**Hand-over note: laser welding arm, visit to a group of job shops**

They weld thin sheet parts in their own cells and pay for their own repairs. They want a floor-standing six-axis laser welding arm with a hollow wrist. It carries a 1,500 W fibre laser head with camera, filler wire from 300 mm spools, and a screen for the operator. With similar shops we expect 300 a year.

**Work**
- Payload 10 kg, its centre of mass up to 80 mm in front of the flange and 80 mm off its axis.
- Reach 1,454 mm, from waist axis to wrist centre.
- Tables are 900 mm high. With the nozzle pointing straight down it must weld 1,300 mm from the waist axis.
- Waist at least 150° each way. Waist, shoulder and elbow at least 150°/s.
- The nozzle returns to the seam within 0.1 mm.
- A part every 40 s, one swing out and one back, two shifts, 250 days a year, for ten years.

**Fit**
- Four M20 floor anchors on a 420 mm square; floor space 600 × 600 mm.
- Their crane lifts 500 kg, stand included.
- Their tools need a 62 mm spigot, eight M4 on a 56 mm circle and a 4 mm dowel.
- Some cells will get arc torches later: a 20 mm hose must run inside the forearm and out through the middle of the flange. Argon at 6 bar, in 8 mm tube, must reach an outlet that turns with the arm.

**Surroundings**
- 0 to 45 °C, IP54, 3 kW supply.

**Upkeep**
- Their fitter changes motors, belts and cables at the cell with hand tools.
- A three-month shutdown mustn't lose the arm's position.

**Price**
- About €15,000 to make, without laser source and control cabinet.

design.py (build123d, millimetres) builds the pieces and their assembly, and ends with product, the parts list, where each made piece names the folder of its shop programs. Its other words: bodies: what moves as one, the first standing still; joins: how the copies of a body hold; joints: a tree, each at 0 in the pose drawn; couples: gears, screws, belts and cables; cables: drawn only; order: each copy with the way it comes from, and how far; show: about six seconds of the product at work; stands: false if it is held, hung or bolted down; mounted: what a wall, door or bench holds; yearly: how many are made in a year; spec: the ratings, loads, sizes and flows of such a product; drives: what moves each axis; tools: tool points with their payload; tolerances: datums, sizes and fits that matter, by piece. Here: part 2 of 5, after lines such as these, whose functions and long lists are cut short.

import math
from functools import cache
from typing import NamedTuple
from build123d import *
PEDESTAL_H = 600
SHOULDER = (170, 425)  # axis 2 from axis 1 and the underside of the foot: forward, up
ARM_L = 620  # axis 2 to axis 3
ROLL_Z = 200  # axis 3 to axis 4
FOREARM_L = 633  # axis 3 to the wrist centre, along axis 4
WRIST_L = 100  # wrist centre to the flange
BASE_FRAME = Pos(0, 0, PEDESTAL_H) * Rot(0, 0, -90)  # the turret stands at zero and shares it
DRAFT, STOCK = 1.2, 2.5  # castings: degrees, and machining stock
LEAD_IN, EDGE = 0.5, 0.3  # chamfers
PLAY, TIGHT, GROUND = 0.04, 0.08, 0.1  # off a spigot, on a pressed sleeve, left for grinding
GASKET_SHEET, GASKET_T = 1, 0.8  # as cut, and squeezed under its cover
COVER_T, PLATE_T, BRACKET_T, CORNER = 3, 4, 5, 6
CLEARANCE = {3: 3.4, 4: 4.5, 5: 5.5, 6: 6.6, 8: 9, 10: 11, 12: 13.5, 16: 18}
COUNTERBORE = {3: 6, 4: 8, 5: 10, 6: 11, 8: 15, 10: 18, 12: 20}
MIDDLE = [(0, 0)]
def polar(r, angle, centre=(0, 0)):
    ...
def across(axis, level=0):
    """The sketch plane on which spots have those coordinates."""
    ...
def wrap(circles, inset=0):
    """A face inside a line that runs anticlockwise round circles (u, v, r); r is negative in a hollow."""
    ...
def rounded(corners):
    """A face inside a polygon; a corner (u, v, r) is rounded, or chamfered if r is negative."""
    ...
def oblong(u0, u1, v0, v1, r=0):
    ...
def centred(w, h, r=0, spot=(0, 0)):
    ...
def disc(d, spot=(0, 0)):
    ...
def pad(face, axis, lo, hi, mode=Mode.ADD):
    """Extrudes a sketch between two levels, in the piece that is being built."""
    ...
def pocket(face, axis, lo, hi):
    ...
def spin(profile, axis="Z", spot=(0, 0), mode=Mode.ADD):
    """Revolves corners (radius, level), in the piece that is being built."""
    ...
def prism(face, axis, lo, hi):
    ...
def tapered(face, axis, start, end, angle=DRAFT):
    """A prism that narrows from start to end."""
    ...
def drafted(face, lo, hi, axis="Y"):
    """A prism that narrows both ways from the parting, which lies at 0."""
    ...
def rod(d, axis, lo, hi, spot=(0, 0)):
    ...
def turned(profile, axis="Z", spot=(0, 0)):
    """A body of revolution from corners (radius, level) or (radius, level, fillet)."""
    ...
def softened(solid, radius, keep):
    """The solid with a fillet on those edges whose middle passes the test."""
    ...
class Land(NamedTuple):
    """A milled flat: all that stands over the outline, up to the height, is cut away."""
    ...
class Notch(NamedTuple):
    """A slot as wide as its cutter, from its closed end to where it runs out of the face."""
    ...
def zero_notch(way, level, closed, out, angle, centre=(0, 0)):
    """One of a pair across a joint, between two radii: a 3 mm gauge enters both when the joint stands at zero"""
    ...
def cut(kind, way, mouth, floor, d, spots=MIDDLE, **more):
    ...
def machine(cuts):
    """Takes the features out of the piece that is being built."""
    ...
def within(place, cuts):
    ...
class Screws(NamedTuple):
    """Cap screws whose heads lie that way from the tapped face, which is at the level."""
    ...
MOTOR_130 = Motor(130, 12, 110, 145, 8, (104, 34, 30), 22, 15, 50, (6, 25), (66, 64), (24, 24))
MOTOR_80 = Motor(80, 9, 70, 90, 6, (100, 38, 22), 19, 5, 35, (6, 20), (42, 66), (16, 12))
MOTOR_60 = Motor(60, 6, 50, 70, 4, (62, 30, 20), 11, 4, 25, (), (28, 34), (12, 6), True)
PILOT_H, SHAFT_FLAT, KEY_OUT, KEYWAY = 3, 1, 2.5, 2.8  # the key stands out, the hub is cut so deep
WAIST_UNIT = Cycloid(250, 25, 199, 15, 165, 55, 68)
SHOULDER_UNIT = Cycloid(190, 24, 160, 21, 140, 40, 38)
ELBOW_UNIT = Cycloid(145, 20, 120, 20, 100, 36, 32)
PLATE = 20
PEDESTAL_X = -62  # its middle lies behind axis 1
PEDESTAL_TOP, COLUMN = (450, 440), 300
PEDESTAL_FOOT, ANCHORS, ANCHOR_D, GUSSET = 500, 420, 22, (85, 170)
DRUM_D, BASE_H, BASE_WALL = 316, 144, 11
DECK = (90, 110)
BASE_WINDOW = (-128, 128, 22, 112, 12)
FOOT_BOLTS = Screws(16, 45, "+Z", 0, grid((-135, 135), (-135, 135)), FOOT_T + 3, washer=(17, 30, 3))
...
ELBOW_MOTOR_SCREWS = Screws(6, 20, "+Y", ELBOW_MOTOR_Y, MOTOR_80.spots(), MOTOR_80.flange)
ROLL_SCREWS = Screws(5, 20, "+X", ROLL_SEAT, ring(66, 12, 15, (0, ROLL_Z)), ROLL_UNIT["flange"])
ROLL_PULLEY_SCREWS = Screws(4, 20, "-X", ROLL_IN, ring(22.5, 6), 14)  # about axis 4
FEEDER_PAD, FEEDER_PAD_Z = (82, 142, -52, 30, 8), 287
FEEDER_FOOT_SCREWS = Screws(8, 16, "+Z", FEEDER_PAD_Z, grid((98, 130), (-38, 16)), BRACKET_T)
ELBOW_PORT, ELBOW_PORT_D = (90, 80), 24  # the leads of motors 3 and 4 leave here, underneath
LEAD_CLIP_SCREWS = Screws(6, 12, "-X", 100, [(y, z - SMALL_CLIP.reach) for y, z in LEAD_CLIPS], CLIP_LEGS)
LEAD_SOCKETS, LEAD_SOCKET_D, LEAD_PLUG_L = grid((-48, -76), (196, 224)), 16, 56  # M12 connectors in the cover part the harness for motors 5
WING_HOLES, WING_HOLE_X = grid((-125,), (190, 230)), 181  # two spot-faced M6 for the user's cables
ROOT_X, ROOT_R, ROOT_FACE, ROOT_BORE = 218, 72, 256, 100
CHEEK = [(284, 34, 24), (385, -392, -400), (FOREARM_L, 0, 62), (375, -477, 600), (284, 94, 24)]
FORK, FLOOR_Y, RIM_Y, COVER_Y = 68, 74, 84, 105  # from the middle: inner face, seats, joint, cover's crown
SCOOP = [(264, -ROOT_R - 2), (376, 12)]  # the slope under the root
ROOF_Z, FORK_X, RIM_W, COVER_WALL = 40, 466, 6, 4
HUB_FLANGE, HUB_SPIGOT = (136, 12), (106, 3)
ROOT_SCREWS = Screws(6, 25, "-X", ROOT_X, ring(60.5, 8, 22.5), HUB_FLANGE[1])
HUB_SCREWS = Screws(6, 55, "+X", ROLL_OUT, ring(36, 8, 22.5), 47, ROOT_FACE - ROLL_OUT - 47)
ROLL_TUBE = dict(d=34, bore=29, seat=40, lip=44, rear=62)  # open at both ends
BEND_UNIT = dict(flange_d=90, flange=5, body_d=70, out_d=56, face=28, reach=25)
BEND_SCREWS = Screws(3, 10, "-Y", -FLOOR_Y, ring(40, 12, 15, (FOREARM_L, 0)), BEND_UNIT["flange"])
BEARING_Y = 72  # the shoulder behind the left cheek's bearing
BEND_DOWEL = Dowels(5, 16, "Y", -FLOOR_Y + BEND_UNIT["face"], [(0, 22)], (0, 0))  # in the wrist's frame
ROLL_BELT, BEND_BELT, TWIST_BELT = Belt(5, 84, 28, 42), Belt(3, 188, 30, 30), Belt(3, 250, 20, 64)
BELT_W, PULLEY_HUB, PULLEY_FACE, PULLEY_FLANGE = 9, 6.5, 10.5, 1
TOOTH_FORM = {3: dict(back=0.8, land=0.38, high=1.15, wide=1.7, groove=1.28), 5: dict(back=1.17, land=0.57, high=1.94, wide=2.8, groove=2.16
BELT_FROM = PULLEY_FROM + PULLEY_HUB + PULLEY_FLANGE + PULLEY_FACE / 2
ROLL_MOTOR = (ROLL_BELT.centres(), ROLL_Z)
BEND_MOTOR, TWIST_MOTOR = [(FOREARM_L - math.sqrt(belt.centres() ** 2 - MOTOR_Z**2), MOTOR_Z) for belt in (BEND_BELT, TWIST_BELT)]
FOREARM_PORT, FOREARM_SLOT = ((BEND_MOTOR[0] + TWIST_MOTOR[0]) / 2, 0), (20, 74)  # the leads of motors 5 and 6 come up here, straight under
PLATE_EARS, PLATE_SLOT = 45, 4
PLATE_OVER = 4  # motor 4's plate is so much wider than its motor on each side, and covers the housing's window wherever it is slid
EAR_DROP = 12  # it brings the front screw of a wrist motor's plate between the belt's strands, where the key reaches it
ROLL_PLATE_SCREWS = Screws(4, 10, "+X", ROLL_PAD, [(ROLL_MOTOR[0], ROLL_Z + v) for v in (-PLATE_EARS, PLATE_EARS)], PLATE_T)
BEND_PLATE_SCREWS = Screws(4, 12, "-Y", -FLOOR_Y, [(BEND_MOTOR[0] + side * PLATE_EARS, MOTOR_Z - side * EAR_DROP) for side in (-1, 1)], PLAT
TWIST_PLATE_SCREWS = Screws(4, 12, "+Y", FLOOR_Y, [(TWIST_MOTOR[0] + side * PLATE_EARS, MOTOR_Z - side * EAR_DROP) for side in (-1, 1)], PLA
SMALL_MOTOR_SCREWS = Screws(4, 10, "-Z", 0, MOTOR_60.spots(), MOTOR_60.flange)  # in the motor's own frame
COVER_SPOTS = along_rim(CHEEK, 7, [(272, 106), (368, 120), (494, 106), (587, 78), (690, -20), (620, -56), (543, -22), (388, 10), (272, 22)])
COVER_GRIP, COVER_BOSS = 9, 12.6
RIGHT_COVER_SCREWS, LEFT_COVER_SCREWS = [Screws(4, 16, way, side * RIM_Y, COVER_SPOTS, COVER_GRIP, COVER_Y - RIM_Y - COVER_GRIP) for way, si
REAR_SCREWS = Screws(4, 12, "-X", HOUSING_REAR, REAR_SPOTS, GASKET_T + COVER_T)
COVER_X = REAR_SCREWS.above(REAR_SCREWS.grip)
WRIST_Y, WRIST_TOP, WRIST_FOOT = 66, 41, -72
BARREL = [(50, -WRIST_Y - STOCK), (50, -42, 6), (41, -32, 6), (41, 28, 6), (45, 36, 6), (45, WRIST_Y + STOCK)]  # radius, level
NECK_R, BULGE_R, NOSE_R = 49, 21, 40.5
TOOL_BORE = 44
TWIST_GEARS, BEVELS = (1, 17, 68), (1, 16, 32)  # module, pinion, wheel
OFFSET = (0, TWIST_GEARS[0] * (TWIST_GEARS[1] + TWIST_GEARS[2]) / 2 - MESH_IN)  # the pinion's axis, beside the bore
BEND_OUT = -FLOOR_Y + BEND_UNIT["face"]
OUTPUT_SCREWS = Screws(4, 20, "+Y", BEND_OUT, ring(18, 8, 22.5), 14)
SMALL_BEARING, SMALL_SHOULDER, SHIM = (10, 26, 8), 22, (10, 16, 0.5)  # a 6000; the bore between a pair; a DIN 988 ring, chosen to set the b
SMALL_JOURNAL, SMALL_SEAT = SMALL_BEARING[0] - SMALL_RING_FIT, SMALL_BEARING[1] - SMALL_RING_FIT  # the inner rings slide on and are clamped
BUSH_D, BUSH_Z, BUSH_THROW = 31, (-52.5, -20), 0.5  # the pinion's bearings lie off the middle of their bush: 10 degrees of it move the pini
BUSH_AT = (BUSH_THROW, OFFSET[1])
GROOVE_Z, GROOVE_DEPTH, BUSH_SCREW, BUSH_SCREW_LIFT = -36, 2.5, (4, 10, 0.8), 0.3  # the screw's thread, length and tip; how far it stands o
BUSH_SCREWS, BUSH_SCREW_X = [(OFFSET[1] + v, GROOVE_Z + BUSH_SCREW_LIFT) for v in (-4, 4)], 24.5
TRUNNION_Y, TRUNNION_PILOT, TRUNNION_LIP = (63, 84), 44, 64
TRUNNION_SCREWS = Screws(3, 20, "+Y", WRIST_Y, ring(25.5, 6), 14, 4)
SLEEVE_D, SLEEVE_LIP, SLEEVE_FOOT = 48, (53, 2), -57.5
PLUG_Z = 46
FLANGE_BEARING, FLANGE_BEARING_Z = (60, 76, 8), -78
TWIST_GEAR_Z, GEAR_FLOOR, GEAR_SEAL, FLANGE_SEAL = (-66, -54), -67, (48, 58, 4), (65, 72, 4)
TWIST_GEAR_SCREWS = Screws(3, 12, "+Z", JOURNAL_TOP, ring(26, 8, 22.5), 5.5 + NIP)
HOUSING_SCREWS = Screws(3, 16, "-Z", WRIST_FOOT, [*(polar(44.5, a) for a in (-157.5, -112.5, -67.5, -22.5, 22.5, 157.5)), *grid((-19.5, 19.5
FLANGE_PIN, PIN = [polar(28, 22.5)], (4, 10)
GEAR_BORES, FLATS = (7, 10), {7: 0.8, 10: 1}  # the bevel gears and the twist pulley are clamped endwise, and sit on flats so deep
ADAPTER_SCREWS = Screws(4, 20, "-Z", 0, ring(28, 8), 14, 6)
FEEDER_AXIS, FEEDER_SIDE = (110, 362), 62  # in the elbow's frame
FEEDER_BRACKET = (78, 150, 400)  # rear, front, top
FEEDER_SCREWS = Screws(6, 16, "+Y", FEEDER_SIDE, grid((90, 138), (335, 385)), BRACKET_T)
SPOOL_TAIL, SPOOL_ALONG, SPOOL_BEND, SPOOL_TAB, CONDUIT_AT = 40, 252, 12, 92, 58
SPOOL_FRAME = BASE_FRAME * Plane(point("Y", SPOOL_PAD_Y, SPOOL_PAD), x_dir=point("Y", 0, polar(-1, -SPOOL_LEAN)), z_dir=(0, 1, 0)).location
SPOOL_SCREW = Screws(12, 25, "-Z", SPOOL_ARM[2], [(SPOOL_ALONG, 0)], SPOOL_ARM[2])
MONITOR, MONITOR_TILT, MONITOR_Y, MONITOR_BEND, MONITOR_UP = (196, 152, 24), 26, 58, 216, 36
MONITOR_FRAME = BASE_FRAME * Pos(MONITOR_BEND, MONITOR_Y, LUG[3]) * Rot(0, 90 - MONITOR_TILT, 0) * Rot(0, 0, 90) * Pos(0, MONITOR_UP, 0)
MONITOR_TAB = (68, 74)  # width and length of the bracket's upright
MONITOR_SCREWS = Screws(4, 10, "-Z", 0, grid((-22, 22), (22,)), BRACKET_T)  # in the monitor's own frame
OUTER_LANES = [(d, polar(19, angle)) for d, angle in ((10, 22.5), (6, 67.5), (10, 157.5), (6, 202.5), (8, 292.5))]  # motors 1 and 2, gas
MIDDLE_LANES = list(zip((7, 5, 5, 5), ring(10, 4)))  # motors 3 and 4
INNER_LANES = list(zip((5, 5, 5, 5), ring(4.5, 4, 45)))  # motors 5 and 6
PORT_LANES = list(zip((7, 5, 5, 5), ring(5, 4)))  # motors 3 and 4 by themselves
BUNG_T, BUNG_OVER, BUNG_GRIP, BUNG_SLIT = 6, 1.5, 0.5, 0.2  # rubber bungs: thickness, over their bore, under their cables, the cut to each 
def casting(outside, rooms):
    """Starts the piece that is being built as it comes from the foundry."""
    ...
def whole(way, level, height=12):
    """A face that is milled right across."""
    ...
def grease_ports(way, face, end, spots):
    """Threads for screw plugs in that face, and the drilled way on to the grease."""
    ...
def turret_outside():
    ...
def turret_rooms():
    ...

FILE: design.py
MOTOR_PAD_CUTS = [
    Land("+Z", PAD_Z, rounded([(-245, -190, 11), (-150, -190, 11), (-150, -82), (-44, -82, 11), (-44, 82, 11), (-245, 82, 11)])),
    cut("bore", "+Z", PAD_Z, PAD_Z - PILOT_H - 2, MOTOR_130.pilot, [WAIST_MOTOR], lead=LEAD_IN), *LID_SCREWS.tapped(),
]
SEAL_PAD_CUTS = [
    Land("+Z", PAD_Z, oblong(-56, 44, -82, 82, 6)), *WAIST_MOTOR_SCREWS.tapped(),
    cut("bore", "+Z", PAD_Z, PAD_Z - WAIST_SEAL[2] - 1, WAIST_SEAL[1], lead=LEAD_IN), *grease_ports("+Z", PAD_Z, GEAR_ROOM[1], WAIST_PORTS),
    Land("+Z", LUG[3], oblong(LUG[0] - 12, LUG[1] + 12, LUG[2] - 12, 16, 11), 4), *MONITOR_FOOT_SCREWS.tapped(),
]
POST_CUTS = [
    *(Land("+Z", top, centred(POST[0] + 12, POST[1] + 12, 6, post), 4) for post, top in zip(POSTS, POST_Z)), *(hole for screw in TURRET_CLIP_SCREWS for hole in screw.tapped()),
    *(Land("+Z", EYE_Z, disc(EYE_SEAT_D, eye), TURRET_TOP + STOCK - EYE_Z) for eye in EYES), cut("tap", "+Z", EYE_Z, EYE_Z - EYE_BOLT[1] - 3, EYE_BOLT[0], EYES),
]
TURRET_CUTS = [
    whole("-Z", TURRET_Z),
    cut("bore", "-Z", TURRET_Z, CASE_Z, SKIRT_D),
    cut("bore", "-Z", CASE_Z, CASE_Z + WAIST_UNIT.back + 4, WAIST_UNIT.body_d + PLAY, lead=1),  # too large for the boring head, so it has more play
    *CASE_BOLTS._replace(spots=CASE_BOLTS.spots + DOG_BOLTS.spots).tapped(), zero_notch("-Z", TURRET_Z, DRUM_D / 2 - 8, DRUM_D / 2 + 2, 90),
    *MOTOR_PAD_CUTS, *SEAL_PAD_CUTS, *POST_CUTS,
    whole("-Y", BOX_Y[0]), *SIDE_SCREWS.tapped(),
    cut("bore", "-Y", LUG_Y - 1, SHOULDER_Y, 2 * RING_R - 3, [SHOULDER]),
    cut("bore", "-Y", SHOULDER_Y, SHOULDER_Y + SHOULDER_UNIT.back + 1, SHOULDER_UNIT.body_d, [SHOULDER], lead=1),
    cut("bore", "-Y", SHOULDER_Y + SHOULDER_UNIT.back + 1, SHOULDER_MOTOR_Y + STOCK, MOTOR_130.pilot, [SHOULDER], through=True),
    *SHOULDER_SCREWS.tapped(), zero_notch("-Y", LUG_Y, RING_R - 4, SHOULDER_STOP_R + 20, SHOULDER_LUGS[0], SHOULDER),
    whole("+Y", SPOOL_PAD_Y), *SPOOL_SCREWS.tapped(),
    Land("+Y", SHOULDER_MOTOR_Y, oblong(SHOULDER[0] - 67, SHOULDER[0] + 67, SHOULDER[1] - 67, SHOULDER[1] + 67, 14), 4), *SHOULDER_MOTOR_SCREWS.tapped(),
    cut("sink", "+Y", SHOULDER_VENT_Y + 3, SHOULDER_VENT_Y, GREASE_PLUG[2] + 1, [SHOULDER_VENT]), *grease_ports("+Y", SHOULDER_VENT_Y, SHOULDER_Y + SHOULDER_UNIT.back + 1, [SHOULDER_VENT]),
]


def make_turret():
    with BuildPart() as turret:
        casting(turret_outside(), turret_rooms())
        machine(TURRET_CUTS)
    return turret.part


def hood_section(z, back, front, height):
    """The lower arm's outer side at that level: two flanks and a crown."""
    x, half, steps = (back + front) / 2, (front - back) / 2, 12
    turns = [math.pi * k / steps for k in range(steps + 1)]
    points = [(x + half * math.copysign(abs(math.cos(t)) ** 0.9, math.cos(t)), HOOD_Y - height * abs(math.sin(t)) ** 0.8, z) for t in turns]
    return Wire([Edge.make_spline(points), Edge.make_line(points[-1], points[0])])


def arm_recess(outline, hub, inward):
    """The hollow round a hub, down to its floor and its web."""
    foot, top = (hub + inward * along for along in WEB_RISE)
    floor = rounded([(-200, hub - inward * 120), (RECESS_Y, hub - inward * 120), (RECESS_Y, foot, 20), (WEB_Y, top, 20), (WEB_Y, ARM_L / 2), (-200, ARM_L / 2)])
    hollow = (tapered(wrap(outline, -3.5), "Y", -190, ARM_Y, 3) & prism(floor, "X", -150, 150)).solid()
    return hollow.fillet(4, [e for e in hollow.edges().filter_by(Axis.X, reverse=True) if (e @ 0.5).Y > WEB_Y - 0.1])


@cache
def lower_arm_outside():
    with BuildPart() as arm:
        add(softened(tapered(wrap(ARM_SIDE), "Y", ARM_Y, ARM_RIM_Y), 5, lambda p: p.Y < ARM_RIM_Y + 0.1))
        add(Solid.make_loft([hood_section(*row) for row in HOOD]) & tapered(wrap(ARM_SIDE, 1.5), "Y", ARM_Y - 5, -190))
        add([arm_recess(SHOULDER_RECESS, 0, 1), arm_recess(ELBOW_RECESS, ARM_L, -1)], mode=Mode.SUBTRACT)
        for (d, face), centre in ((SHOULDER_BOSS, (0, 0)), (ELBOW_BOSS, (0, ARM_L))):
            spin([(0, RECESS_Y + 2), (d / 2 + 2, RECESS_Y + 2), (d / 2, face, 3), (0, face)], "Y", centre)
        valley = wrap([(*polar(r, HUB_TURN + 90), 17) for r in (-46, 46)])
        add(tapered(valley, "Y", SHOULDER_BOSS[1] - 1, SHOULDER_BOSS[1] + 6, 30), mode=Mode.SUBTRACT)
    return arm.part


@cache
def lower_arm_rooms():
    floor = ARM_Y - ARM_WALL
    sections = [across("Z", z) * rounded([(back, floor, 8), (front, floor, 8), (front - 4, outer, 26), (back + 4, outer, 26)]) for z, back, front, outer in TUNNEL]
    troughs = [across("Z", z) * oblong(back - 2, front + 2, -200, slope, 12) for (z, back, front, _), slope in zip(TUNNEL, WEB_RUN_OUT)]
    return [(Solid.make_loft([s.outer_wire() for s in sections]) & Solid.make_loft([s.outer_wire() for s in troughs], ruled=True)).solid()]


def hub_port(r, angle, hub, level):
    """A grease port in a hub, and its groove in the reducer's seat."""
    (wide, deep), spot = GREASE_GROOVE, polar(r, angle, hub)
    groove = Land("+Y", HUB_Y - deep, wrap([(*hub, wide / 2), (*polar(r - 4, angle, hub), wide / 2)]), ARM_Y - HUB_Y + deep)
    return [cut("sink", "-Y", level - 2, level, GREASE_PLUG[2] + 1, [spot]), *grease_ports("-Y", level, HUB_Y, [spot]), groove]


STOP_SEATS = [cut("bore", "+Y", ARM_Y, ARM_STOPS.level, STOP_FOOT[0], ARM_STOPS.spots), *ARM_STOPS.tapped(through=ARM_STOPS.level - WEB_Y)]
HUB_CUTS = [
    cut("bore", "+Y", ARM_Y, HUB_Y, SHOULDER_UNIT.carrier_d, lead=LEAD_IN),
    cut("bore", "+Y", ARM_Y, HUB_Y, ELBOW_UNIT.carrier_d, [(0, ARM_L)], lead=LEAD_IN),
    *SHOULDER_BOLTS.clear(), *ELBOW_BOLTS.clear(), *(feature for port in HUB_PORTS for feature in hub_port(*port)),
    *SHOULDER_DOWEL.holes("+"), SHOULDER_DOWEL.recess("+"), *ELBOW_DOWEL.holes("+"), ELBOW_DOWEL.recess("+"), *ARM_CLIP_SCREWS.tapped(),
    zero_notch("+Y", ARM_Y, 82, ARM_SIDE[0][2] + 4, SHOULDER_LUGS[0]), zero_notch("+Y", ARM_Y, 64, ARM_SIDE[3][2] + 4, ELBOW_LUGS[0], (0, ARM_L)),
]


def make_lower_arm():
    with BuildPart() as arm:
        casting(lower_arm_outside(), lower_arm_rooms())
        machine(HUB_CUTS + STOP_SEATS)
    return arm.part


@cache
def elbow_housing_outside():
    rear, axis = HOUSING_REAR - STOCK, (0, ROLL_Z)
    with BuildPart() as housing:
        box = prism(wrap(HOUSING_FRONT), "X", rear, BARREL_FRONT)
        wing = (box & prism(rounded([(60, -200), (WING_FRONT - 4, -200), (WING_FRONT, 0), (60, 0)]), "Z", 0, 300)).solid()
        add(softened(wing, 7, lambda p: p.X > WING_FRONT - 5 and p.Y < -0.01))
        add(box & prism(rounded([(60, 0), (ROLL_PAD + 6, 0), (ROLL_PAD + 2, 190), (60, 190)]), "Z", 0, 300))
        spin([(0, rear + 10), (BARREL_R, rear + 10), (BARREL_R, BARREL_FRONT + STOCK, 3), (0, BARREL_FRONT + STOCK)], "X", axis)
        flare = turned([(0, WING_FRONT - 12), (BARREL_R + 34, WING_FRONT - 12), (BARREL_R + 34, WING_FRONT - 4), (BARREL_R - 0.5, WING_FRONT - 1, 25), (BARREL_R - 0.5, BARREL_FRONT), (0, BARREL_FRONT)], "X", axis)
        add(flare & prism(wrap(HOUSING_FRONT, 1.5), "X", rear, BARREL_FRONT) & prism(oblong(60, 230, -200, -1), "Z", 0, 300))
        pad(rounded([(-50, 92), (-58.5, 92), (-58.5, 121, 26), (-90, 123), (-90, 132), (-50, 132)]), "X", 130, WING_FRONT - 10)  # the blend under the wing
        x0, x1, y0, y1, r = INLET
        add(tapered(oblong(x0, x1, INLET_Z, 135, r), "Y", y1, y0 + 3))
        leg = drafted(wrap(LEG_SIDE), *LEG_Y).clean().solid()
        add(softened(leg, 6, lambda p: p.Y > LEG_Y[1] - 0.1 or p.Y < LEG_Y[0] + 0.1))
        add(tapered(disc(ELBOW_UNIT.flange_d + 4), "Y", LEG_Y[0] + 6, ELBOW_Y - STOCK))
        for angle, root in zip(ELBOW_LUGS, ELBOW_LUG_ROOTS):
            add(tapered(wrap([(*polar(r, angle), 12) for r in (66, ELBOW_STOP_R)]), "Y", root, LUG_Y))
        x0, x1, y0, y1, r = FEEDER_PAD
        add(drafted(oblong(x0, x1, 255, FEEDER_PAD_Z + 3, 4), y0, y1))
    return housing.part


@cache
def elbow_housing_rooms():
    axis, body, wall = (0, ROLL_Z), ROLL_UNIT["body_d"] / 2 - STOCK, ROLL_PAD - 6
    recess = ROLL_UNIT["flange_d"] / 2 + 1 - STOCK
    belt = prism(wrap(HOUSING_ROOM), "X", HOUSING_REAR - 10, wall)
    wing = prism(wrap(HOUSING_ROOM), "X", wall - 10, WING_FRONT - 13) & prism(oblong(60, 200, -200, WING_ROOM[1]), "Z", 0, 300)
    wing = softened((wing - rod(2 * WING_ROOM[0], "X", 60, 200, axis)).solid(), 3, lambda p: abs(p.Y - WING_ROOM[1]) < 0.01 and wall < p.X < WING_FRONT - 20)
    barrel = turned([(0, 100), (66, 100), (66, 140, 6), (body, 140), (body, ROLL_SEAT + STOCK), (recess, ROLL_SEAT + STOCK), (recess, BARREL_FRONT + 10), (0, BARREL_FRONT + 10)], "X", axis)
    pulley = prism(wrap([(ROLL_MOTOR[0] + u, ROLL_Z, 27) for u in (-2, 2)]), "X", wall - 5, ROLL_PAD + 10)
    inlet = rod(INLET_D, "Z", INLET_Z - 10, 160, INLET_AT)
    reducer = rod(ELBOW_UNIT.body_d - 2 * STOCK, "Y", ELBOW_Y - 10, ELBOW_Y + ELBOW_UNIT.back + 1 - STOCK)
    motor = prism(wrap([(-110, -95, 5), (8, -95, 5), (22, -66, -8), (0, 0, 60), (52, 106, 5), (-110, 106, 5)]), "Y", ELBOW_MOTOR_Y + STOCK, LEG_Y[1] + 10)
    leg = prism(rounded(LEG_ROOM), "Y", LEG_Y[0] + 9, LEG_Y[1] - 9) - rod(2 * LEG_SIDE[0][2], "Y", LEG_Y[0], ELBOW_MOTOR_Y + STOCK + 1)
    bosses = [prism(wrap([(y, z, 8), (y, z - 20, 10)]), "X", LEAD_CLIP_SCREWS.level - STOCK, 145) for y, z in LEAD_CLIP_SCREWS.spots]
    bosses += [rod(18, "X", WING_HOLE_X - 18, WING_FRONT, spot) for spot in WING_HOLES]
    belt, wing, barrel = (room.cut(*bosses) for room in (belt, wing, barrel))
    return [belt, wing, barrel, pulley, inlet, reducer, rod(MOTOR_80.pilot - 2 * STOCK, "Y", ELBOW_Y, 0), motor, leg]


WING_SPOT_FACES = cut("sink", "+X", WING_FRONT, WING_HOLE_X, 15, WING_HOLES)
ELBOW_HOUSING_CUTS = [
    cut("bore", "-Y", LUG_Y - 1, ELBOW_Y, ELBOW_UNIT.flange_d + 6),
    cut("bore", "-Y", ELBOW_Y, ELBOW_Y + ELBOW_UNIT.back + 1, ELBOW_UNIT.body_d, lead=1),
    cut("bore", "-Y", ELBOW_Y + ELBOW_UNIT.back + 1, ELBOW_MOTOR_Y + STOCK, MOTOR_80.pilot, through=True),
    *ELBOW_SCREWS.tapped(), zero_notch("-Y", LUG_Y, ELBOW_UNIT.flange_d / 2, ELBOW_STOP_R + 16, ELBOW_LUGS[0]),
    cut("bore", "+Y", ELBOW_MOTOR_Y + STOCK + 1, ELBOW_MOTOR_Y, 114), *ELBOW_MOTOR_SCREWS.tapped(),
    *grease_ports("+Y", ELBOW_MOTOR_Y, ELBOW_Y + ELBOW_UNIT.back + 1, [ELBOW_VENT]),
    whole("+X", BARREL_FRONT),
    cut("bore", "+X", BARREL_FRONT, ROLL_SEAT, ROLL_UNIT["flange_d"] + 2, [(0, ROLL_Z)]),
    cut("bore", "+X", ROLL_SEAT, 139, ROLL_UNIT["body_d"], [(0, ROLL_Z)], lead=1),
    *ROLL_SCREWS.tapped(), zero_notch("+X", BARREL_FRONT, ROLL_UNIT["flange_d"] / 2 - 2, BARREL_R + 4, 90, (0, ROLL_Z)),
    WING_SPOT_FACES, cut("tap", "+X", WING_HOLE_X, WING_HOLE_X - 10, 6, WING_HOLES),
    Land("+X", ROLL_PAD, oblong(BARREL_R + 2, 190, ROLL_Z - 78, ROLL_Z + 78, 11)), *ROLL_PLATE_SCREWS.tapped(),
    cut("sink", "+X", ROLL_PAD, ROLL_PAD - 1, 5 + PLATE_SLOT, MOTOR_60.spots(ROLL_MOTOR)),  # room for the tips of the motor's screws
    Land("-X", HOUSING_REAR, wrap(HOUSING_FRONT, -4), 6), *REAR_SCREWS.tapped(),
    cut("sink", "-X", LEAD_CLIP_SCREWS.level - STOCK - 1, LEAD_CLIP_SCREWS.level, 18, LEAD_CLIP_SCREWS.spots), *LEAD_CLIP_SCREWS.tapped(),
    whole("+Z", FEEDER_PAD_Z), *FEEDER_FOOT_SCREWS.tapped(),
    cut("sink", "-Z", 118, 162, ELBOW_PORT_D, [ELBOW_PORT], through=True),
]


def make_elbow_housing():
    with BuildPart() as housing:
        casting(elbow_housing_outside(), elbow_housing_rooms())
        machine(ELBOW_HOUSING_CUTS)
    return housing.part


@cache
def forearm_outside():
    rim = RIM_Y + STOCK
    with BuildPart() as forearm:
        add(drafted(wrap(CHEEK, -rim * math.tan(math.radians(DRAFT))), -rim, rim))
        (x0, z0), (x1, z1) = SCOOP
        root = turned([(0, ROOT_X - STOCK), (ROOT_R, ROOT_X - STOCK), (ROOT_R, x1 + 20), (0, x1 + 20)], "X")
        add(root & drafted(rounded([(200, z0 - 6), (x0 - 8, z0 - 6), (x1 + 14, z1 + 10), (x1 + 14, 90), (200, 90)]), -80, 80))
        for side in (-1, 1):
            add(tapered(wrap(CHEEK, RIM_W), "Y", side * rim, side * (FLOOR_Y + 2), 3), mode=Mode.SUBTRACT)
            add([tapered(disc(COVER_BOSS, spot), "Y", side * (FLOOR_Y + 1), side * rim) for spot in COVER_SPOTS])
        add(tapered(disc(THIN_BEARING[1] + 14, (FOREARM_L, 0)), "Y", FLOOR_Y + 1, rim))
    return forearm.part


def forearm_slot(grow=0):
    wide, long = FOREARM_SLOT
    return wrap([(0, side * (long - wide) / 2, wide / 2 + grow) for side in (-1, 1)])


@cache
def forearm_rooms():
    bore = ROOT_BORE / 2 - STOCK
    fork = prism(oblong(FORK_X, 800, -FORK, FORK, 44), "Z", -120, 160)
    tunnel = prism(oblong(-FORK, FORK, -120, ROOF_Z, 26), "X", SCOOP[1][0] - 12, FORK_X + 60)
    funnel = turned([(0, ROOT_X - 10), (bore, ROOT_X - 10), (bore, ROOT_FACE + 3), (57, ROOT_FACE + 16, 10), (63, SCOOP[1][0]), (0, SCOOP[1][0])], "X")
    funnel -= prism(oblong(ROOT_FACE + 6, 500, ROOF_Z, 90), "Y", -90, 90)
    motors = prism(rounded([(276, ROOF_Z + 5, 4), (FORK_X - 8, ROOF_Z + 5, 4), (FORK_X - 8, 111, 4), (375, 117, 200), (276, 110, 10)]), "Y", -FORK + 6, FORK - 6)
    windows = [prism(oblong(x - 37, x + 37, z - 31.5, z + 32, 6), "Y", 0, side * (RIM_Y + 10)) for (x, z), side in ((BEND_MOTOR, -1), (TWIST_MOTOR, 1))]
    pivot = rod(BEND_UNIT["body_d"] - 2 * STOCK, "Y", -RIM_Y - 10, RIM_Y + 10, (FOREARM_L, 0))
    return [fork, tunnel, funnel, motors, *windows, pivot, prism(forearm_slot(), "Z", ROOF_Z - 5, ROOF_Z + 10).moved(Pos(*FOREARM_PORT))]


def motor_plate_outline(drop, centre=(0, 0), grow=0, over=0):
    (x, z), half, ear = centre, MOTOR_60.frame / 2 - 5, 7
    side = half + over
    return wrap([(x - half, z - side, 5), (x + half, z - side, 5), (x + PLATE_EARS + 2, z - drop, ear), (x + half, z + side, 5), (x - half, z + side, 5), (x - PLATE_EARS - 2, z + drop, ear)], -grow)


BEND_BORE = cut("bore", "-Y", -FLOOR_Y, -FORK, BEND_UNIT["body_d"], [(FOREARM_L, 0)], lead=LEAD_IN, through=True)

FOREARM_CUTS = [
    whole("-Y", -RIM_Y), whole("+Y", RIM_Y), whole("-X", ROOT_X),
    cut("bore", "-Y", -FLOOR_Y - 3, -FLOOR_Y, BEND_UNIT["flange_d"] + 2, [(FOREARM_L, 0)]),
    BEND_BORE, *BEND_SCREWS.tapped(through=FLOOR_Y - FORK),
    Land("-Y", -FLOOR_Y, motor_plate_outline(EAR_DROP, BEND_MOTOR, 2.5), 3), *BEND_PLATE_SCREWS.tapped(through=FLOOR_Y - FORK + 6), *RIGHT_COVER_SCREWS.tapped(),
    cut("bore", "+Y", RIM_Y, BEARING_Y, THIN_SEAT, [(FOREARM_L, 0)], lead=LEAD_IN),
    cut("bore", "+Y", BEARING_Y, FORK, THIN_BEARING[1] - 5, [(FOREARM_L, 0)], through=True),
    Land("+Y", FLOOR_Y, motor_plate_outline(EAR_DROP, TWIST_MOTOR, 2.5), 3), *TWIST_PLATE_SCREWS.tapped(through=FLOOR_Y - FORK + 6), *LEFT_COVER_SCREWS.tapped(),
    cut("bore", "-X", ROOT_X, ROOT_FACE + 5, ROOT_BORE, lead=1), *ROOT_SCREWS.tapped(),
    zero_notch("-X", ROOT_X, HUB_FLANGE[0] / 2 - 2, ROOT_R + 4, 90), Notch("+Z", CHEEK[2][2] + 4, (FOREARM_L, -FORK - 4), (FOREARM_L, 4 - FORK), 6),
]


def make_forearm():
    with BuildPart() as forearm:
        casting(forearm_outside(), forearm_rooms())
        machine(FOREARM_CUTS)
    return forearm.part


COVER_RIM = RIM_Y + GASKET_T - 2  # as cast


def cover_outside(side):
    """A forearm cover, on the right (-1) or on the left (1)."""
    crown = side * COVER_Y
    return softened(tapered(wrap(CHEEK), "Y", side * COVER_RIM, crown, 4), 13, lambda p: abs(p.Y - crown) < 0.1)


def cover_rooms(side):
    rim, inside = side * (COVER_RIM - 1), side * (COVER_Y - COVER_WALL)
    room = softened(tapered(wrap(CHEEK, COVER_WALL + 1), "Y", rim, inside, 4), 9, lambda p: abs(p.Y - inside) < 0.1)
    return [room.cut(*(tapered(disc(13, spot), "Y", side * COVER_Y, rim - side) for spot in COVER_SPOTS))]


COVER_CUTS = {-1: [whole("+Y", -RIM_Y - GASKET_T), *RIGHT_COVER_SCREWS.clear()], 1: [whole("-Y", RIM_Y + GASKET_T), *LEFT_COVER_SCREWS.clear()]}


def make_right_cover():
    with BuildPart() as cover:
        casting(cover_outside(-1), cover_rooms(-1))
        machine(COVER_CUTS[-1])
    return cover.part


def make_left_cover():
    with BuildPart() as cover:
        add(mirror(make_right_cover(), Plane.XZ, mode=Mode.PRIVATE))
    return cover.part


def neck_outline(inset=0):
    return wrap([(0, 0, NECK_R), (*OFFSET, BULGE_R)], inset)


@cache
def wrist_outside():
    with BuildPart() as wrist:
        spin([(0, BARREL[0][1]), *BARREL, (0, BARREL[-1][1])], "Y")
        pad(neck_outline(), "Z", WRIST_FOOT - STOCK, -52)
        add(tapered(neck_outline(), "Z", -52, -4, 11))
        add(rod(SLEEVE_LIP[0] + 1, "Z", 0, WRIST_TOP + STOCK))
        add(rod(34, "Z", 0, PLUG_Z + STOCK, OFFSET))
    return wrist.part


@cache
def wrist_rooms():
    bore, gear = SLEEVE_D / 2 - STOCK, 34
    upright = turned([(0, WRIST_FOOT - 10), (gear, WRIST_FOOT - 10), (gear, -52.5, 2), (bore, -52.5), (bore, WRIST_TOP + 10), (0, WRIST_TOP + 10)])
    recess = turned([(0, -WRIST_Y - 10), (34, -WRIST_Y - 10), (34, BEND_OUT - 6.5, 2), (0, BEND_OUT - 6.5)], "Y")
    pivot = rod(TRUNNION_PILOT - 2 * STOCK, "Y", 0, WRIST_Y + 10)
    return [upright, recess, pivot, turned([(0, -17), (19, -17, 3), (19, 0), (0, 0)], spot=OFFSET)]


SLEEVE_BORE = cut("bore", "+Z", WRIST_TOP, -50, SLEEVE_D, through=True)
WRIST_CUTS = [
    whole("-Y", -WRIST_Y), whole("+Y", WRIST_Y), whole("-Z", WRIST_FOOT),
    cut("bore", "-Y", -WRIST_Y, BEND_OUT - 4, BEND_UNIT["body_d"] + 3),
    cut("bore", "-Y", BEND_OUT - 4, BEND_OUT, BEND_UNIT["out_d"], lead=LEAD_IN),
    OUTPUT_SCREWS.clear()[0].from_behind(), *BEND_DOWEL.holes("-"), BEND_DOWEL.recess("-"),
    cut("bore", "+Y", WRIST_Y, OUTPUT_SCREWS.above(OUTPUT_SCREWS.grip), TRUNNION_PILOT, lead=LEAD_IN), *TRUNNION_SCREWS.tapped(),
    cut("bore", "-Z", WRIST_FOOT, FLANGE_BEARING_Z + FLANGE_BEARING[2], FLANGE_BEARING[1], lead=0.3),
    cut("bore", "-Z", FLANGE_BEARING_Z + FLANGE_BEARING[2], -50, 73),
    cut("bore", "-Z", WRIST_FOOT, BUSH_Z[1], BUSH_D, [BUSH_AT], lead=LEAD_IN),
    cut("bore", "-Z", BUSH_Z[1], -16, BUSH_D - 4, [BUSH_AT], through=True), *HOUSING_SCREWS.tapped(),
    cut("bore", "+Z", PLUG_Z + STOCK, WRIST_TOP, SLEEVE_LIP[0] + 2),
    SLEEVE_BORE,
    cut("sink", "+Z", PLUG_Z + STOCK + 1, PLUG_Z, 36, [OFFSET]),
    cut("tap", "+Z", PLUG_Z, 17, 24, [OFFSET], through=True, fine=1.5),
    cut("sink", "+X", BUSH_SCREW_X + 6, BUSH_SCREW_X, BUSH_SCREW[0] + 2, BUSH_SCREWS), cut("tap", "+X", BUSH_SCREW_X, BUSH_D / 2 - 1, BUSH_SCREW[0], BUSH_SCREWS, through=True),
    zero_notch("+X", BARREL[0][0], WRIST_Y - 10, WRIST_Y + 4, 180),
]


def make_wrist_body():
    with BuildPart() as wrist:
        casting(wrist_outside(), wrist_rooms())
        machine(WRIST_CUTS)
    return wrist.part


# ---------------------------------------------------------------- teeth
def around(shape, count, start=0):
    return [Rot(0, 0, start + 360 * k / count) * shape for k in range(count)]


def outline(runs):
    """A closed line through runs of two points (a line) or three (an arc); lines bridge from run to run."""
    edges = []
    for run, onward in zip(runs, runs[1:] + runs[:1]):
        edges += [Edge.make_three_point_arc(*run)] if len(run) == 3 else [Edge.make_line(*run)] if len(run) == 2 else []
        if (Vector(run[-1]) - Vector(onward[0])).length > 1e-6:
            edges.append(Edge.make_line(run[-1], onward[0]))
    return Wire(edges)


def tooth_gap(module, teeth, angle=0):
    """The flanks and root between two involute teeth of 20 degrees."""
    pitch = module * teeth / 2
    base, root, tip = pitch * math.cos(math.radians(20)), pitch - 1.25 * module, pitch + 1.1 * module
    involute = lambda r: math.tan(a := math.acos(min(base / r, 1))) - a
    half = lambda r: math.degrees((math.pi / 2 + BACKLASH) / teeth - involute(pitch) + involute(r))
    low = max(base, root)
    down, up = ([polar(r, angle + side * half(r)) for r in (low, 0.6 * low + 0.4 * tip, tip)] for side in (-1, 1))
    return [down[::-1], [polar(root, angle + side * half(root)) for side in (-1, 1)], up]


def hob(module, teeth, lo, hi):
    """Cuts the teeth of a spur gear, with a gap on +x."""
    gear = outline([run for k in range(teeth) for run in tooth_gap(module, teeth, 360 * k / teeth)])
    pocket(Face(Wire.make_circle(module * (teeth / 2 + 3)), [gear]), "Z", lo, hi)


def pulley_radius(pitch, teeth):
    return pitch * teeth / math.tau - TOOTH_FORM[pitch]["land"]


def belt_tooth(centre, inward, half):
    """The arc of a round tooth or groove."""
    side = Vector(-inward.Y, inward.X) * half
    return [centre + side, centre + inward * half, centre - side]


def pulley_outline(pitch, teeth, start=0):
    form, r, runs = TOOTH_FORM[pitch], pulley_radius(pitch, teeth), []
    half, step = form["wide"] / 2 + 0.1, 360 / teeth
    mouth = math.degrees(math.asin((half + 0.1) / r))
    for angle in (start + k * step for k in range(teeth)):
        runs.append(belt_tooth(Vector(polar(r - form["groove"] + half, angle)), Vector(polar(-1, angle)), half))
        runs.append([polar(r, angle + turn) for turn in (mouth, step / 2, step - mouth)])
    return Face(outline(runs))


def keyway(motor):
    return oblong(0, motor.shaft / 2 + KEYWAY, -motor.key[0] / 2, motor.key[0] / 2)


# ---------------------------------------------------------------- pedestal and plates, laser cut
PEDESTAL_HOLES = [*FOOT_BOLTS.tapped(through=PLATE), cut("ream", "+Z", 0, -PLATE, DOWEL[0], FOOT_DOWELS, through=True)]
COLUMN_H = PEDESTAL_H - 2 * PLATE


def make_pedestal_top():
    with BuildPart() as top:
        pad(centred(*PEDESTAL_TOP, 4, (PEDESTAL_X, 0)), "Z", -PLATE, 0)
        machine(PEDESTAL_HOLES)
    return top.part


def make_pedestal_wall():
    with BuildPart() as wall:
        pad(oblong(-COLUMN / 2, COLUMN / 2 - PLATE, 0, COLUMN_H), "Z", 0, PLATE)
    return wall.part


def make_pedestal_gusset():
    (w, h), snip = GUSSET, 12
    with BuildPart() as gusset:
        pad(rounded([(0, 0, -snip), (w, 0), (w, snip), (snip, h), (0, h)]), "Z", 0, PLATE)
    return gusset.part


def make_pedestal_foot():
    with BuildPart() as foot:
        pad(centred(PEDESTAL_FOOT, PEDESTAL_FOOT, 20), "Z", 0, PLATE)
        with GridLocations(ANCHORS, ANCHORS, 2, 2):
            Hole(ANCHOR_D / 2)
    return foot.part


def gasket(outline, window, screws):
    """A flat gasket on the face that the screws go into; what its cover squeezes is drawn into the cover."""
    with BuildPart() as sheet:
        pad(outline, screws.way, screws.level, screws.above(GASKET_SHEET))
        pocket(window, screws.way, screws.level, screws.above(GASKET_SHEET))
        machine(screws.clear()[:1])
    return sheet.part


PANEL_HOLES = [  # the threads go right through, so their screws and studs are set in thread sealant
    *PANEL_SCREWS.clear(), *SOCKET_SCREWS.tapped(through=PANEL_T), *BATTERY_SCREWS.tapped(through=PANEL_T),
    cut("tap", "+X", PANEL_IN, PANEL_OUT, BOARD_SCREWS.size, BOARD_SCREWS.spots, through=True),
]


def make_connector_plate():
    with BuildPart() as plate:
        pad(oblong(*PANEL), "X", PANEL_OUT, PANEL_IN)
        for spot in SOCKETS:
            pocket(centred(*SOCKET_CUTOUT, 2, spot), "X", PANEL_OUT, PANEL_IN)
        pocket(disc(FITTING_D + 0.4, GAS_INLET), "X", PANEL_OUT, PANEL_IN)
        machine(PANEL_HOLES)
    return plate.part


def make_connector_gasket():
    return gasket(oblong(*PANEL), oblong(*BASE_WINDOW), PANEL_SCREWS)


def make_side_plate():
    inner, outer = SIDE_SCREWS.above(GASKET_T), SIDE_SCREWS.above(SIDE_SCREWS.grip)
    with BuildPart() as plate:
        pad(rounded(SIDE_PLATE), "Y", outer, inner)
        pocket(disc(SIDE_GROMMET[0], WIRE_PORT), "Y", outer, inner)
        pocket(disc(FITTING_D + 0.4, GAS_OUTLET), "Y", outer, inner)
        machine(SIDE_SCREWS.clear())
    return plate.part


def make_side_gasket():
    return gasket(rounded(SIDE_PLATE), oblong(*BOX_WINDOW), SIDE_SCREWS)


def make_turret_lid():
    inner, outer = LID_SCREWS.above(GASKET_T), LID_SCREWS.above(LID_SCREWS.grip)
    with BuildPart() as lid:
        pad(oblong(*LID), "Z", inner, outer)
        pocket(disc(LID_GROMMET[0], LID_PORT), "Z", inner, outer)
        machine(LID_SCREWS.clear())
    return lid.part


def make_lid_gasket():
    return gasket(oblong(*LID), oblong(*BOX_HATCH), LID_SCREWS)


def make_elbow_cover():
    with BuildPart() as cover:
        pad(wrap(HOUSING_FRONT), "X", COVER_X, REAR_SCREWS.above(GASKET_T))
        for d, spot in [(ROLL_TUBE["d"] + 1.5, (0, ROLL_Z)), *((LEAD_SOCKET_D + 0.2, spot) for spot in LEAD_SOCKETS)]:
            pocket(disc(d, spot), "X", COVER_X, HOUSING_REAR)
        machine(REAR_SCREWS.clear())
    return cover.part


def make_elbow_gasket():
    return gasket(wrap(HOUSING_FRONT), wrap(HOUSING_ROOM), REAR_SCREWS)


def make_forearm_gasket():
    with BuildSketch() as window:
        add(wrap(CHEEK, RIM_W))
        with Locations(*COVER_SPOTS):
            Circle(COVER_BOSS / 2, mode=Mode.SUBTRACT)
    return gasket(wrap(CHEEK), window.face(), LEFT_COVER_SCREWS)


def bung(outline, lanes, outward=Vector):
    """It closes an opening round the harness, and grips each cable; it is slit to each hole, so that it goes round cables that have their plugs on."""
    with BuildPart() as rubber:
        with BuildSketch():
            add(outline)
            for d, spot in lanes:
                with Locations(Plane((*spot, 0), x_dir=outward(spot), z_dir=(0, 0, 1))):
                    Circle((d - BUNG_GRIP) / 2, mode=Mode.SUBTRACT)
                    Rectangle(HARNESS_PORT_D, BUNG_SLIT, align=(Align.MIN, Align.CENTER), mode=Mode.SUBTRACT)
        extrude(amount=BUNG_T / 2, both=True)
    return rubber.part


def make_base_bung():
    return bung(disc(HARNESS_PORT_D + BUNG_OVER), OUTER_LANES + MIDDLE_LANES + INNER_LANES)


def make_inlet_bung():
    return bung(disc(INLET_D + BUNG_OVER), MIDDLE_LANES + INNER_LANES)


def make_port_bung():
    return bung(disc(ELBOW_PORT_D + BUNG_OVER / 2), PORT_LANES)  # its hole is drilled, where the others are cast


def wrist_lanes():
    """Under the power and the signal plug of motor 5, then of motor 6, from the middle of the forearm's slot."""
    aside = BEND_MOTOR[0] - FOREARM_PORT[0] - MOTOR_60.frame / 2 - MOTOR_60.plug[1] / 2
    return [(5, (side * aside, -side * (FLOOR_Y + level))) for side in (1, -1) for level in plug_levels(MOTOR_60)]


def make_forearm_bung():
    return bung(forearm_slot(BUNG_OVER / 2), wrist_lanes(), lambda spot: (spot[0], 0, 0))


def make_pinion_washer():
    bore, outside, thick = PINION_WASHER
    with BuildPart() as washer:
        pad(disc(outside), "Z", 0, thick)
        Hole(bore / 2)
    return washer.part


MOTOR_PLATE_HOLES = SMALL_MOTOR_SCREWS.tapped(through=PLATE_T)


def motor_plate(drop, slot_angle, over=0):
    """It lies on the motor's flange, and slides on its two screws to tighten the belt."""
    with BuildPart() as plate:
        with BuildSketch():
            add(motor_plate_outline(drop, over=over))
            Circle(MOTOR_60.pilot / 2 + 0.1, mode=Mode.SUBTRACT)
            with Locations((PLATE_EARS, -drop), (-PLATE_EARS, drop)):
                SlotCenterToCenter(PLATE_SLOT, CLEARANCE[4], slot_angle, mode=Mode.SUBTRACT)
        extrude(amount=PLATE_T)
        machine(MOTOR_PLATE_HOLES)
    return plate.part


def make_wrist_motor_plate():
    return motor_plate(EAR_DROP, 0)


def make_roll_motor_plate():
    return motor_plate(0, 90, PLATE_OVER)


# ---------------------------------------------------------------- brackets, laser cut and bent
def make_feeder_bracket():
    (rear, front, top), t, edge, low = FEEDER_BRACKET, BRACKET_T, FEEDER_PAD[2], FEEDER_PAD_Z
    with BuildPart() as bracket:
        pad(rounded([(edge, low), (FEEDER_SIDE + t, low, 2 * t), (FEEDER_SIDE + t, top), (FEEDER_SIDE, top), (FEEDER_SIDE, low + t, t), (edge, low + t)]), "X", rear, front)
        fillet(bracket.edges().filter_by(Axis.Z).group_by(Axis.Y)[0] + bracket.edges().filter_by(Axis.Y).group_by(Axis.Z)[-1], CORNER)
        machine([*FEEDER_FOOT_SCREWS.clear(), *FEEDER_SCREWS.clear()])
    return bracket.part


def make_spool_arm():
    w, length, t = SPOOL_ARM
    with BuildPart() as arm:
        pad(rounded([(-SPOOL_TAIL, 0), (length, 0, SPOOL_BEND + t), (length, SPOOL_TAB), (length - t, SPOOL_TAB), (length - t, t, SPOOL_BEND), (-SPOOL_TAIL, t)]), "Y", -w / 2, w / 2)
        fillet(arm.edges().filter_by(Axis.Z).group_by(Axis.X)[0] + arm.edges().filter_by(Axis.X).group_by(Axis.Z)[-1], 2 * CORNER)
        pocket(disc(FITTING_D + 0.4, (0, CONDUIT_AT)), "X", length - t, length)
        machine([*within(BASE_FRAME.inverse() * SPOOL_FRAME, SPOOL_SCREWS.clear()), *SPOOL_SCREW.clear()])
    return arm.part


def monitor_foot(front):
    """The outline of the monitor bracket's foot, from the lug on the turret to its bend."""
    right, left = MONITOR_Y - MONITOR_TAB[0] / 2, MONITOR_Y + MONITOR_TAB[0] / 2
    return [(front, left), (182, left, 10), (130, 2, 10), (LUG[0], 2, CORNER), (LUG[0], LUG[2], CORNER), (150, LUG[2], 10), (190, right, 10), (front, right)]


def make_monitor_bracket():
    t, (w, length), low, start = BRACKET_T, MONITOR_TAB, LUG[3], MONITOR_BEND - 18
    top = polar(length, 90 + MONITOR_TILT, (MONITOR_BEND, low))
    inner = (MONITOR_BEND - t * math.tan(math.radians(45 + MONITOR_TILT / 2)), low + t, t)
    with BuildPart() as bracket:
        pad(rounded([(start, low), (MONITOR_BEND, low, 2 * t), top, polar(-t, MONITOR_TILT, top), inner, (start, low + t)]), "Y", MONITOR_Y - w / 2, MONITOR_Y + w / 2)
        fillet(bracket.edges().filter_by(lambda e: abs(e.length - t) < 0.01).group_by(Axis.Z)[-1], CORNER)
        pad(rounded(monitor_foot(start)), "Z", low, low + t)
        machine([*MONITOR_FOOT_SCREWS.clear(), *within(MONITOR_FRAME.inverse() * BASE_FRAME, MONITOR_SCREWS.clear())])
    return bracket.part


# ---------------------------------------------------------------- turned pieces: corners (radius, level, chamfer)
def waist_tube_profile():
    (d, t), (deep, wide), r = TUBE_FLANGE, O_RING_GROOVE, (TUBE_SEAT - PLAY) / 2
    groove = [(r, O_RING_Z - wide / 2), (r - deep, O_RING_Z - wide / 2), (r - deep, O_RING_Z + wide / 2), (r, O_RING_Z + wide / 2)]
    return [(TUBE_BORE / 2, DECK[0] - t, -1), (d / 2, DECK[0] - t, -LEAD_IN), (d / 2, DECK[0], -EDGE), (r, DECK[0]), *groove,
            (r, TUBE_SHOULDER, -EDGE), (THIN_JOURNAL / 2, TUBE_SHOULDER), (THIN_JOURNAL / 2, TUBE_TOP, -1.5), (TUBE_BORE / 2, TUBE_TOP, -1)]


def make_waist_tube():
    with BuildPart() as tube:
        spin(waist_tube_profile())
        machine(TUBE_SCREWS.clear())
    return tube.part


def tip_radius(module, teeth):
    return module * (teeth + 2) / 2


def centre_gear_profile():
    r, top, (_, outer, wide) = tip_radius(*WAIST_GEARS[::2]), GEAR_Z + GEAR_W, THIN_BEARING
    return [(outer / 2 - 3, INPUT_Z), (INPUT_D / 2, INPUT_Z), (INPUT_D / 2, GEAR_Z, -LEAD_IN), (r, GEAR_Z, -LEAD_IN), (r, top, -LEAD_IN),
            (THIN_SEAT / 2, top, -LEAD_IN), (THIN_SEAT / 2, top - wide), (outer / 2 - 3, top - wide)]


def make_centre_gear():
    with BuildPart() as gear:
        spin(centre_gear_profile())
        hob(*WAIST_GEARS[::2], GEAR_Z, GEAR_Z + GEAR_W)
        machine(GEAR_SCREWS.clear())
    return gear.part


PINION_Z = (GEAR_Z - 1, PAD_Z - MOTOR_130.reach - 1, GEAR_Z + GEAR_W + 1, PAD_Z - MOTOR_130.shoulder)  # foot, washer's seat, end of the teeth, top


def waist_pinion_profile():
    r, bore, recess, (foot, floor, teeth, top) = tip_radius(*WAIST_GEARS[:2]), MOTOR_130.shaft / 2, PINION_WASHER[1] / 2 + 0.5, PINION_Z
    return [(recess, foot, -EDGE), (r, foot, -LEAD_IN), (r, teeth, -LEAD_IN), (PINION_HUB / 2, teeth), (PINION_HUB / 2, top, -LEAD_IN), (bore, top, -LEAD_IN), (bore, floor), (recess, floor)]


def make_waist_pinion():
    with BuildPart() as pinion:
        spin(waist_pinion_profile())
        hob(*WAIST_GEARS[:2], PINION_Z[0], PINION_Z[2])
        pocket(keyway(MOTOR_130), "Z", PINION_Z[0], PINION_Z[3])
    return pinion.part


STOP_POST_HOLE = [cut("drill", "+Z", STOP_POST[1], 0, CLEARANCE[ARM_STOPS.size], through=True), cut("sink", "+Z", STOP_POST[1], ARM_STOPS.grip, COUNTERBORE[ARM_STOPS.size])]


def stop_post_profile():
    (d, length), (foot, high) = STOP_POST, STOP_FOOT
    return [(0, 0), ((foot - PLAY) / 2, 0, -LEAD_IN), ((foot - PLAY) / 2, high, -EDGE), (d / 2, high), (d / 2, length, -1), (0, length)]


def make_stop_post():
    with BuildPart() as post:
        spin(stop_post_profile())
        machine(STOP_POST_HOLE)
    return post.part


ROLL_BELT_X = ROLL_PAD + PLATE_T - BELT_FROM
ROLL_TEETH_X = tuple(ROLL_BELT_X + side * (PULLEY_FACE / 2 + PULLEY_FLANGE) for side in (-1, 1))


def roll_pulley_profile():
    r, pilot, bore, (rear, front) = pulley_radius(ROLL_BELT.pitch, ROLL_BELT.large), ROLL_UNIT["in_d"] / 2, ROLL_UNIT["bore"] / 2, ROLL_TEETH_X
    floor = ROLL_PULLEY_SCREWS.above(ROLL_PULLEY_SCREWS.grip)
    return [(pilot, rear, -EDGE), (r, rear), (r, front), (pilot + 3, front), (pilot + 3, ROLL_IN + 2, -EDGE), (pilot, ROLL_IN + 2, -LEAD_IN), (pilot, ROLL_IN), (bore, ROLL_IN), (bore, floor), (pilot, floor)]


def make_roll_pulley():
    with BuildPart() as pulley:
        spin(roll_pulley_profile(), "X")
        pocket(Face(Wire.make_circle(40), pulley_outline(ROLL_BELT.pitch, ROLL_BELT.large).wires()), "X", *ROLL_TEETH_X)
        machine(ROLL_PULLEY_SCREWS.clear())
    return pulley.part


def roll_hub_profile():
    (flange, t), (skirt, deep), bore, pilot, body = HUB_FLANGE, HUB_SPIGOT, ROLL_TUBE["seat"] / 2, ROLL_UNIT["out_d"] / 2, (ROOT_BORE - PLAY) / 2
    return [(bore, ROLL_OUT, -LEAD_IN), (pilot, ROLL_OUT), (pilot, ROLL_OUT - deep, -LEAD_IN), (skirt / 2, ROLL_OUT - deep, -LEAD_IN), (skirt / 2, ROOT_X - t), (flange / 2, ROOT_X - t, -LEAD_IN),
            (flange / 2, ROOT_X, -LEAD_IN), (body, ROOT_X), (body, ROOT_FACE, -1), (bore, ROOT_FACE, -LEAD_IN)]


def make_roll_hub():
    with BuildPart() as hub:
        spin(roll_hub_profile(), "X")
        machine([*ROOT_SCREWS.clear(), *HUB_SCREWS.clear()])
    return hub.part


def roll_tube_profile():
    r, bore, seat_r, lip, rear = ROLL_TUBE["d"] / 2, ROLL_TUBE["bore"] / 2, (ROLL_TUBE["seat"] + TIGHT) / 2, ROLL_TUBE["lip"] / 2, ROLL_TUBE["rear"]
    return [(bore, rear, -1), (r, rear, -LEAD_IN), (r, ROOT_FACE - 26), (seat_r, ROOT_FACE - 26, -LEAD_IN), (seat_r, ROOT_FACE), (lip, ROOT_FACE), (lip, ROOT_FACE + 2, -LEAD_IN), (bore, ROOT_FACE + 2, -1)]


def make_roll_tube():
    with BuildPart() as tube:
        spin(roll_tube_profile(), "X")
    return tube.part


TWIST_RINGS = (TRUNNION_Y[0] - 1, TRUNNION_Y[1] + 1)  # the outer faces of the twist shaft's bearings


def trunnion_profile():
    (inner, outer), bore, pilot, journal = TRUNNION_Y, SMALL_SEAT / 2, (TRUNNION_PILOT - PLAY) / 2, THIN_JOURNAL / 2
    near, far = TWIST_RINGS[0] + SMALL_BEARING[2], TWIST_RINGS[1] - SMALL_BEARING[2]
    return [(bore, inner, -EDGE), (pilot, inner, -LEAD_IN), (pilot, WRIST_Y), (TRUNNION_LIP / 2, WRIST_Y, -EDGE), (TRUNNION_LIP / 2, BEARING_Y), (journal, BEARING_Y), (journal, outer, -LEAD_IN), (bore, outer, -EDGE),
            (bore, far), (SMALL_SHOULDER / 2, far), (SMALL_SHOULDER / 2, near), (bore, near)]


def make_trunnion():
    with BuildPart() as trunnion:
        spin(trunnion_profile(), "Y")
        machine(TRUNNION_SCREWS.clear())
    return trunnion.part


# Each shaft stops short of its end washers, so that the screws clamp gear, shim, inner rings and spacer to its collar; the balls carry none of that
COLLAR, SHORT = 13, 0.5
BEVEL_PINION_Y, BEVEL_WHEEL_Z = (53.5, 60), (BUSH_Z[1] + SHIM[2], -10.5)
TWIST_PULLEY_Y = (TWIST_RINGS[1], 92)
BEVEL_PINION_SCREW = Screws(3, 8, "-Y", BEVEL_PINION_Y[0] + SHORT, MIDDLE, SHORT + 0.8, washer=(3.2, 9, 0.8))
TWIST_PULLEY_SCREW = Screws(5, 10, "+Y", TWIST_PULLEY_Y[1] - SHORT, MIDDLE, SHORT + 1.2, washer=(5.3, 15, 1.2))
BEVEL_WHEEL_SCREW = Screws(5, 10, "+Z", BEVEL_WHEEL_Z[1] - SHORT, MIDDLE, SHORT + 1.2, washer=(5.3, 15, 1.2))
SHAFT_SPACER, PINION_SPACER = (far - near - 2 * SMALL_BEARING[2] for near, far in (TWIST_RINGS, BUSH_Z))  # each is ground to its housing, until the pair of bearings has no end play


def spacer_profile(length):
    return [(0, 0), (COLLAR / 2, 0), (COLLAR / 2, length), (0, length)]


def spacer_bore(length):
    return [cut("drill", "+Z", length, 0, SMALL_BEARING[0] + 0.1, through=True)]


def bearing_spacer(length):
    with BuildPart() as spacer:
        spin(spacer_profile(length))
        machine(spacer_bore(length))
    return spacer.part


def make_shaft_spacer():
    return bearing_spacer(SHAFT_SPACER)


def make_pinion_spacer():
    return bearing_spacer(PINION_SPACER)


BUSH_R = (BUSH_D - PLAY) / 2
BUSH_PILOT = [cut("drill", "+Z", *BUSH_Z[::-1], SMALL_SHOULDER - 2, through=True)]
BUSH_CUTS = [
    *(cut("bore", way, end, end + inward * SMALL_BEARING[2], SMALL_SEAT, [(-BUSH_THROW, 0)], lead=EDGE) for way, end, inward in (("-Z", BUSH_Z[0], 1), ("+Z", BUSH_Z[1], -1))),
    cut("bore", "+Z", BUSH_Z[1] - SMALL_BEARING[2], BUSH_Z[0] + SMALL_BEARING[2], SMALL_SHOULDER, [(-BUSH_THROW, 0)], through=True),
]


def pinion_bush_profile():
    return [(0, BUSH_Z[0]), (BUSH_R, BUSH_Z[0], -EDGE), (BUSH_R, BUSH_Z[1], -EDGE), (0, BUSH_Z[1])]


def make_pinion_bush():
    root = BUSH_R - GROOVE_DEPTH
    with BuildPart() as bush:
        spin(pinion_bush_profile())
        machine(BUSH_CUTS)
        pocket(rounded([(root, GROOVE_Z), (root + 4, GROOVE_Z - 4), (root + 4, GROOVE_Z + 4)]), "Y", -BUSH_R, BUSH_R)
    return bush.part


def flat(d, axis, lo, hi):
    """The flat on the +x side of a seat, on a shaft along that axis."""
    return Land("+X", d / 2 - FLATS[d], oblong(lo, hi, -d, d) if axis == "Y" else oblong(-d, d, lo, hi), 2)


TWIST_SHAFT_CUTS = [
    flat(GEAR_BORES[0], "Y", *BEVEL_PINION_Y), flat(GEAR_BORES[1], "Y", TWIST_PULLEY_Y[0] - SHORT, TWIST_PULLEY_Y[1]),
    *BEVEL_PINION_SCREW.tapped(), *TWIST_PULLEY_SCREW.tapped(),
]

def twist_shaft_profile():
    small, journal = (GEAR_BORES[0] - PLAY / 2) / 2, SMALL_JOURNAL / 2
    start, collar, end = BEVEL_PINION_SCREW.level, TWIST_RINGS[0] - SHIM[2], TWIST_PULLEY_SCREW.level
    return [(0, start), (small, start, -EDGE), (small, BEVEL_PINION_Y[1]), (COLLAR / 2, BEVEL_PINION_Y[1]), (COLLAR / 2, collar), (journal, collar), (journal, end, -EDGE), (0, end)]


def make_twist_shaft():
    with BuildPart() as shaft:
        spin(twist_shaft_profile(), "Y")
        machine(TWIST_SHAFT_CUTS)
    return shaft.part


TWIST_PINION_CUTS = [flat(GEAR_BORES[1], "Z", BEVEL_WHEEL_Z[0] - SHORT, BEVEL_WHEEL_Z[1]), *BEVEL_WHEEL_SCREW.tapped()]


def twist_pinion_profile():
    r, journal, (foot, top) = tip_radius(*TWIST_GEARS[:2]), SMALL_JOURNAL / 2, TWIST_GEAR_Z
    return [(0, foot), (r, foot, -EDGE), (r, top, -EDGE), (COLLAR / 2, top), (COLLAR / 2, BUSH_Z[0]), (journal, BUSH_Z[0]), (journal, BEVEL_WHEEL_SCREW.level, -EDGE), (0, BEVEL_WHEEL_SCREW.level)]


def make_twist_pinion():
    with BuildPart() as pinion:
        spin(twist_pinion_profile())
        hob(*TWIST_GEARS[:2], *TWIST_GEAR_Z)
        machine(TWIST_PINION_CUTS)
    return pinion.part


def twist_gear_profile():
    r, (foot, top), pilot, clamp = tip_radius(*TWIST_GEARS[::2]), TWIST_GEAR_Z, FLANGE_BEARING[0] / 2, FLANGE_BEARING_Z + FLANGE_BEARING[2]
    floor = TWIST_GEAR_SCREWS.above(TWIST_GEAR_SCREWS.grip)
    return [(TOOL_BORE / 2, GEAR_FLOOR), (pilot, GEAR_FLOOR), (pilot, clamp, -EDGE), (pilot + 2.5, clamp), (pilot + 2.5, foot), (r, foot, -EDGE), (r, top, -EDGE),
            (GEAR_SEAL[1] / 2, top, -LEAD_IN), (GEAR_SEAL[1] / 2, floor), (TOOL_BORE / 2, floor)]


def make_twist_gear():
    with BuildPart() as gear:
        spin(twist_gear_profile())
        hob(*TWIST_GEARS[::2], *TWIST_GEAR_Z)
        machine(TWIST_GEAR_SCREWS.clear())
    return gear.part


def bore_sleeve_profile():
    r, (lip, t) = (SLEEVE_D + TIGHT) / 2, SLEEVE_LIP
    return [(TOOL_BORE / 2, SLEEVE_FOOT, -EDGE), (r, SLEEVE_FOOT, -1), (r, WRIST_TOP), (lip / 2, WRIST_TOP), (lip / 2, WRIST_TOP + t, -LEAD_IN), (TOOL_BORE / 2, WRIST_TOP + t, -1)]


def make_bore_sleeve():
    with BuildPart() as sleeve:
        spin(bore_sleeve_profile())
    return sleeve.part


TOOL_FLANGE_CUTS = [*TWIST_GEAR_SCREWS.tapped(), cut("tap", "-Z", -WRIST_L, 8 - WRIST_L, ADAPTER_SCREWS.size, ADAPTER_SCREWS.spots), cut("ream", "-Z", -WRIST_L, 6 - WRIST_L, PIN[0], FLANGE_PIN)]
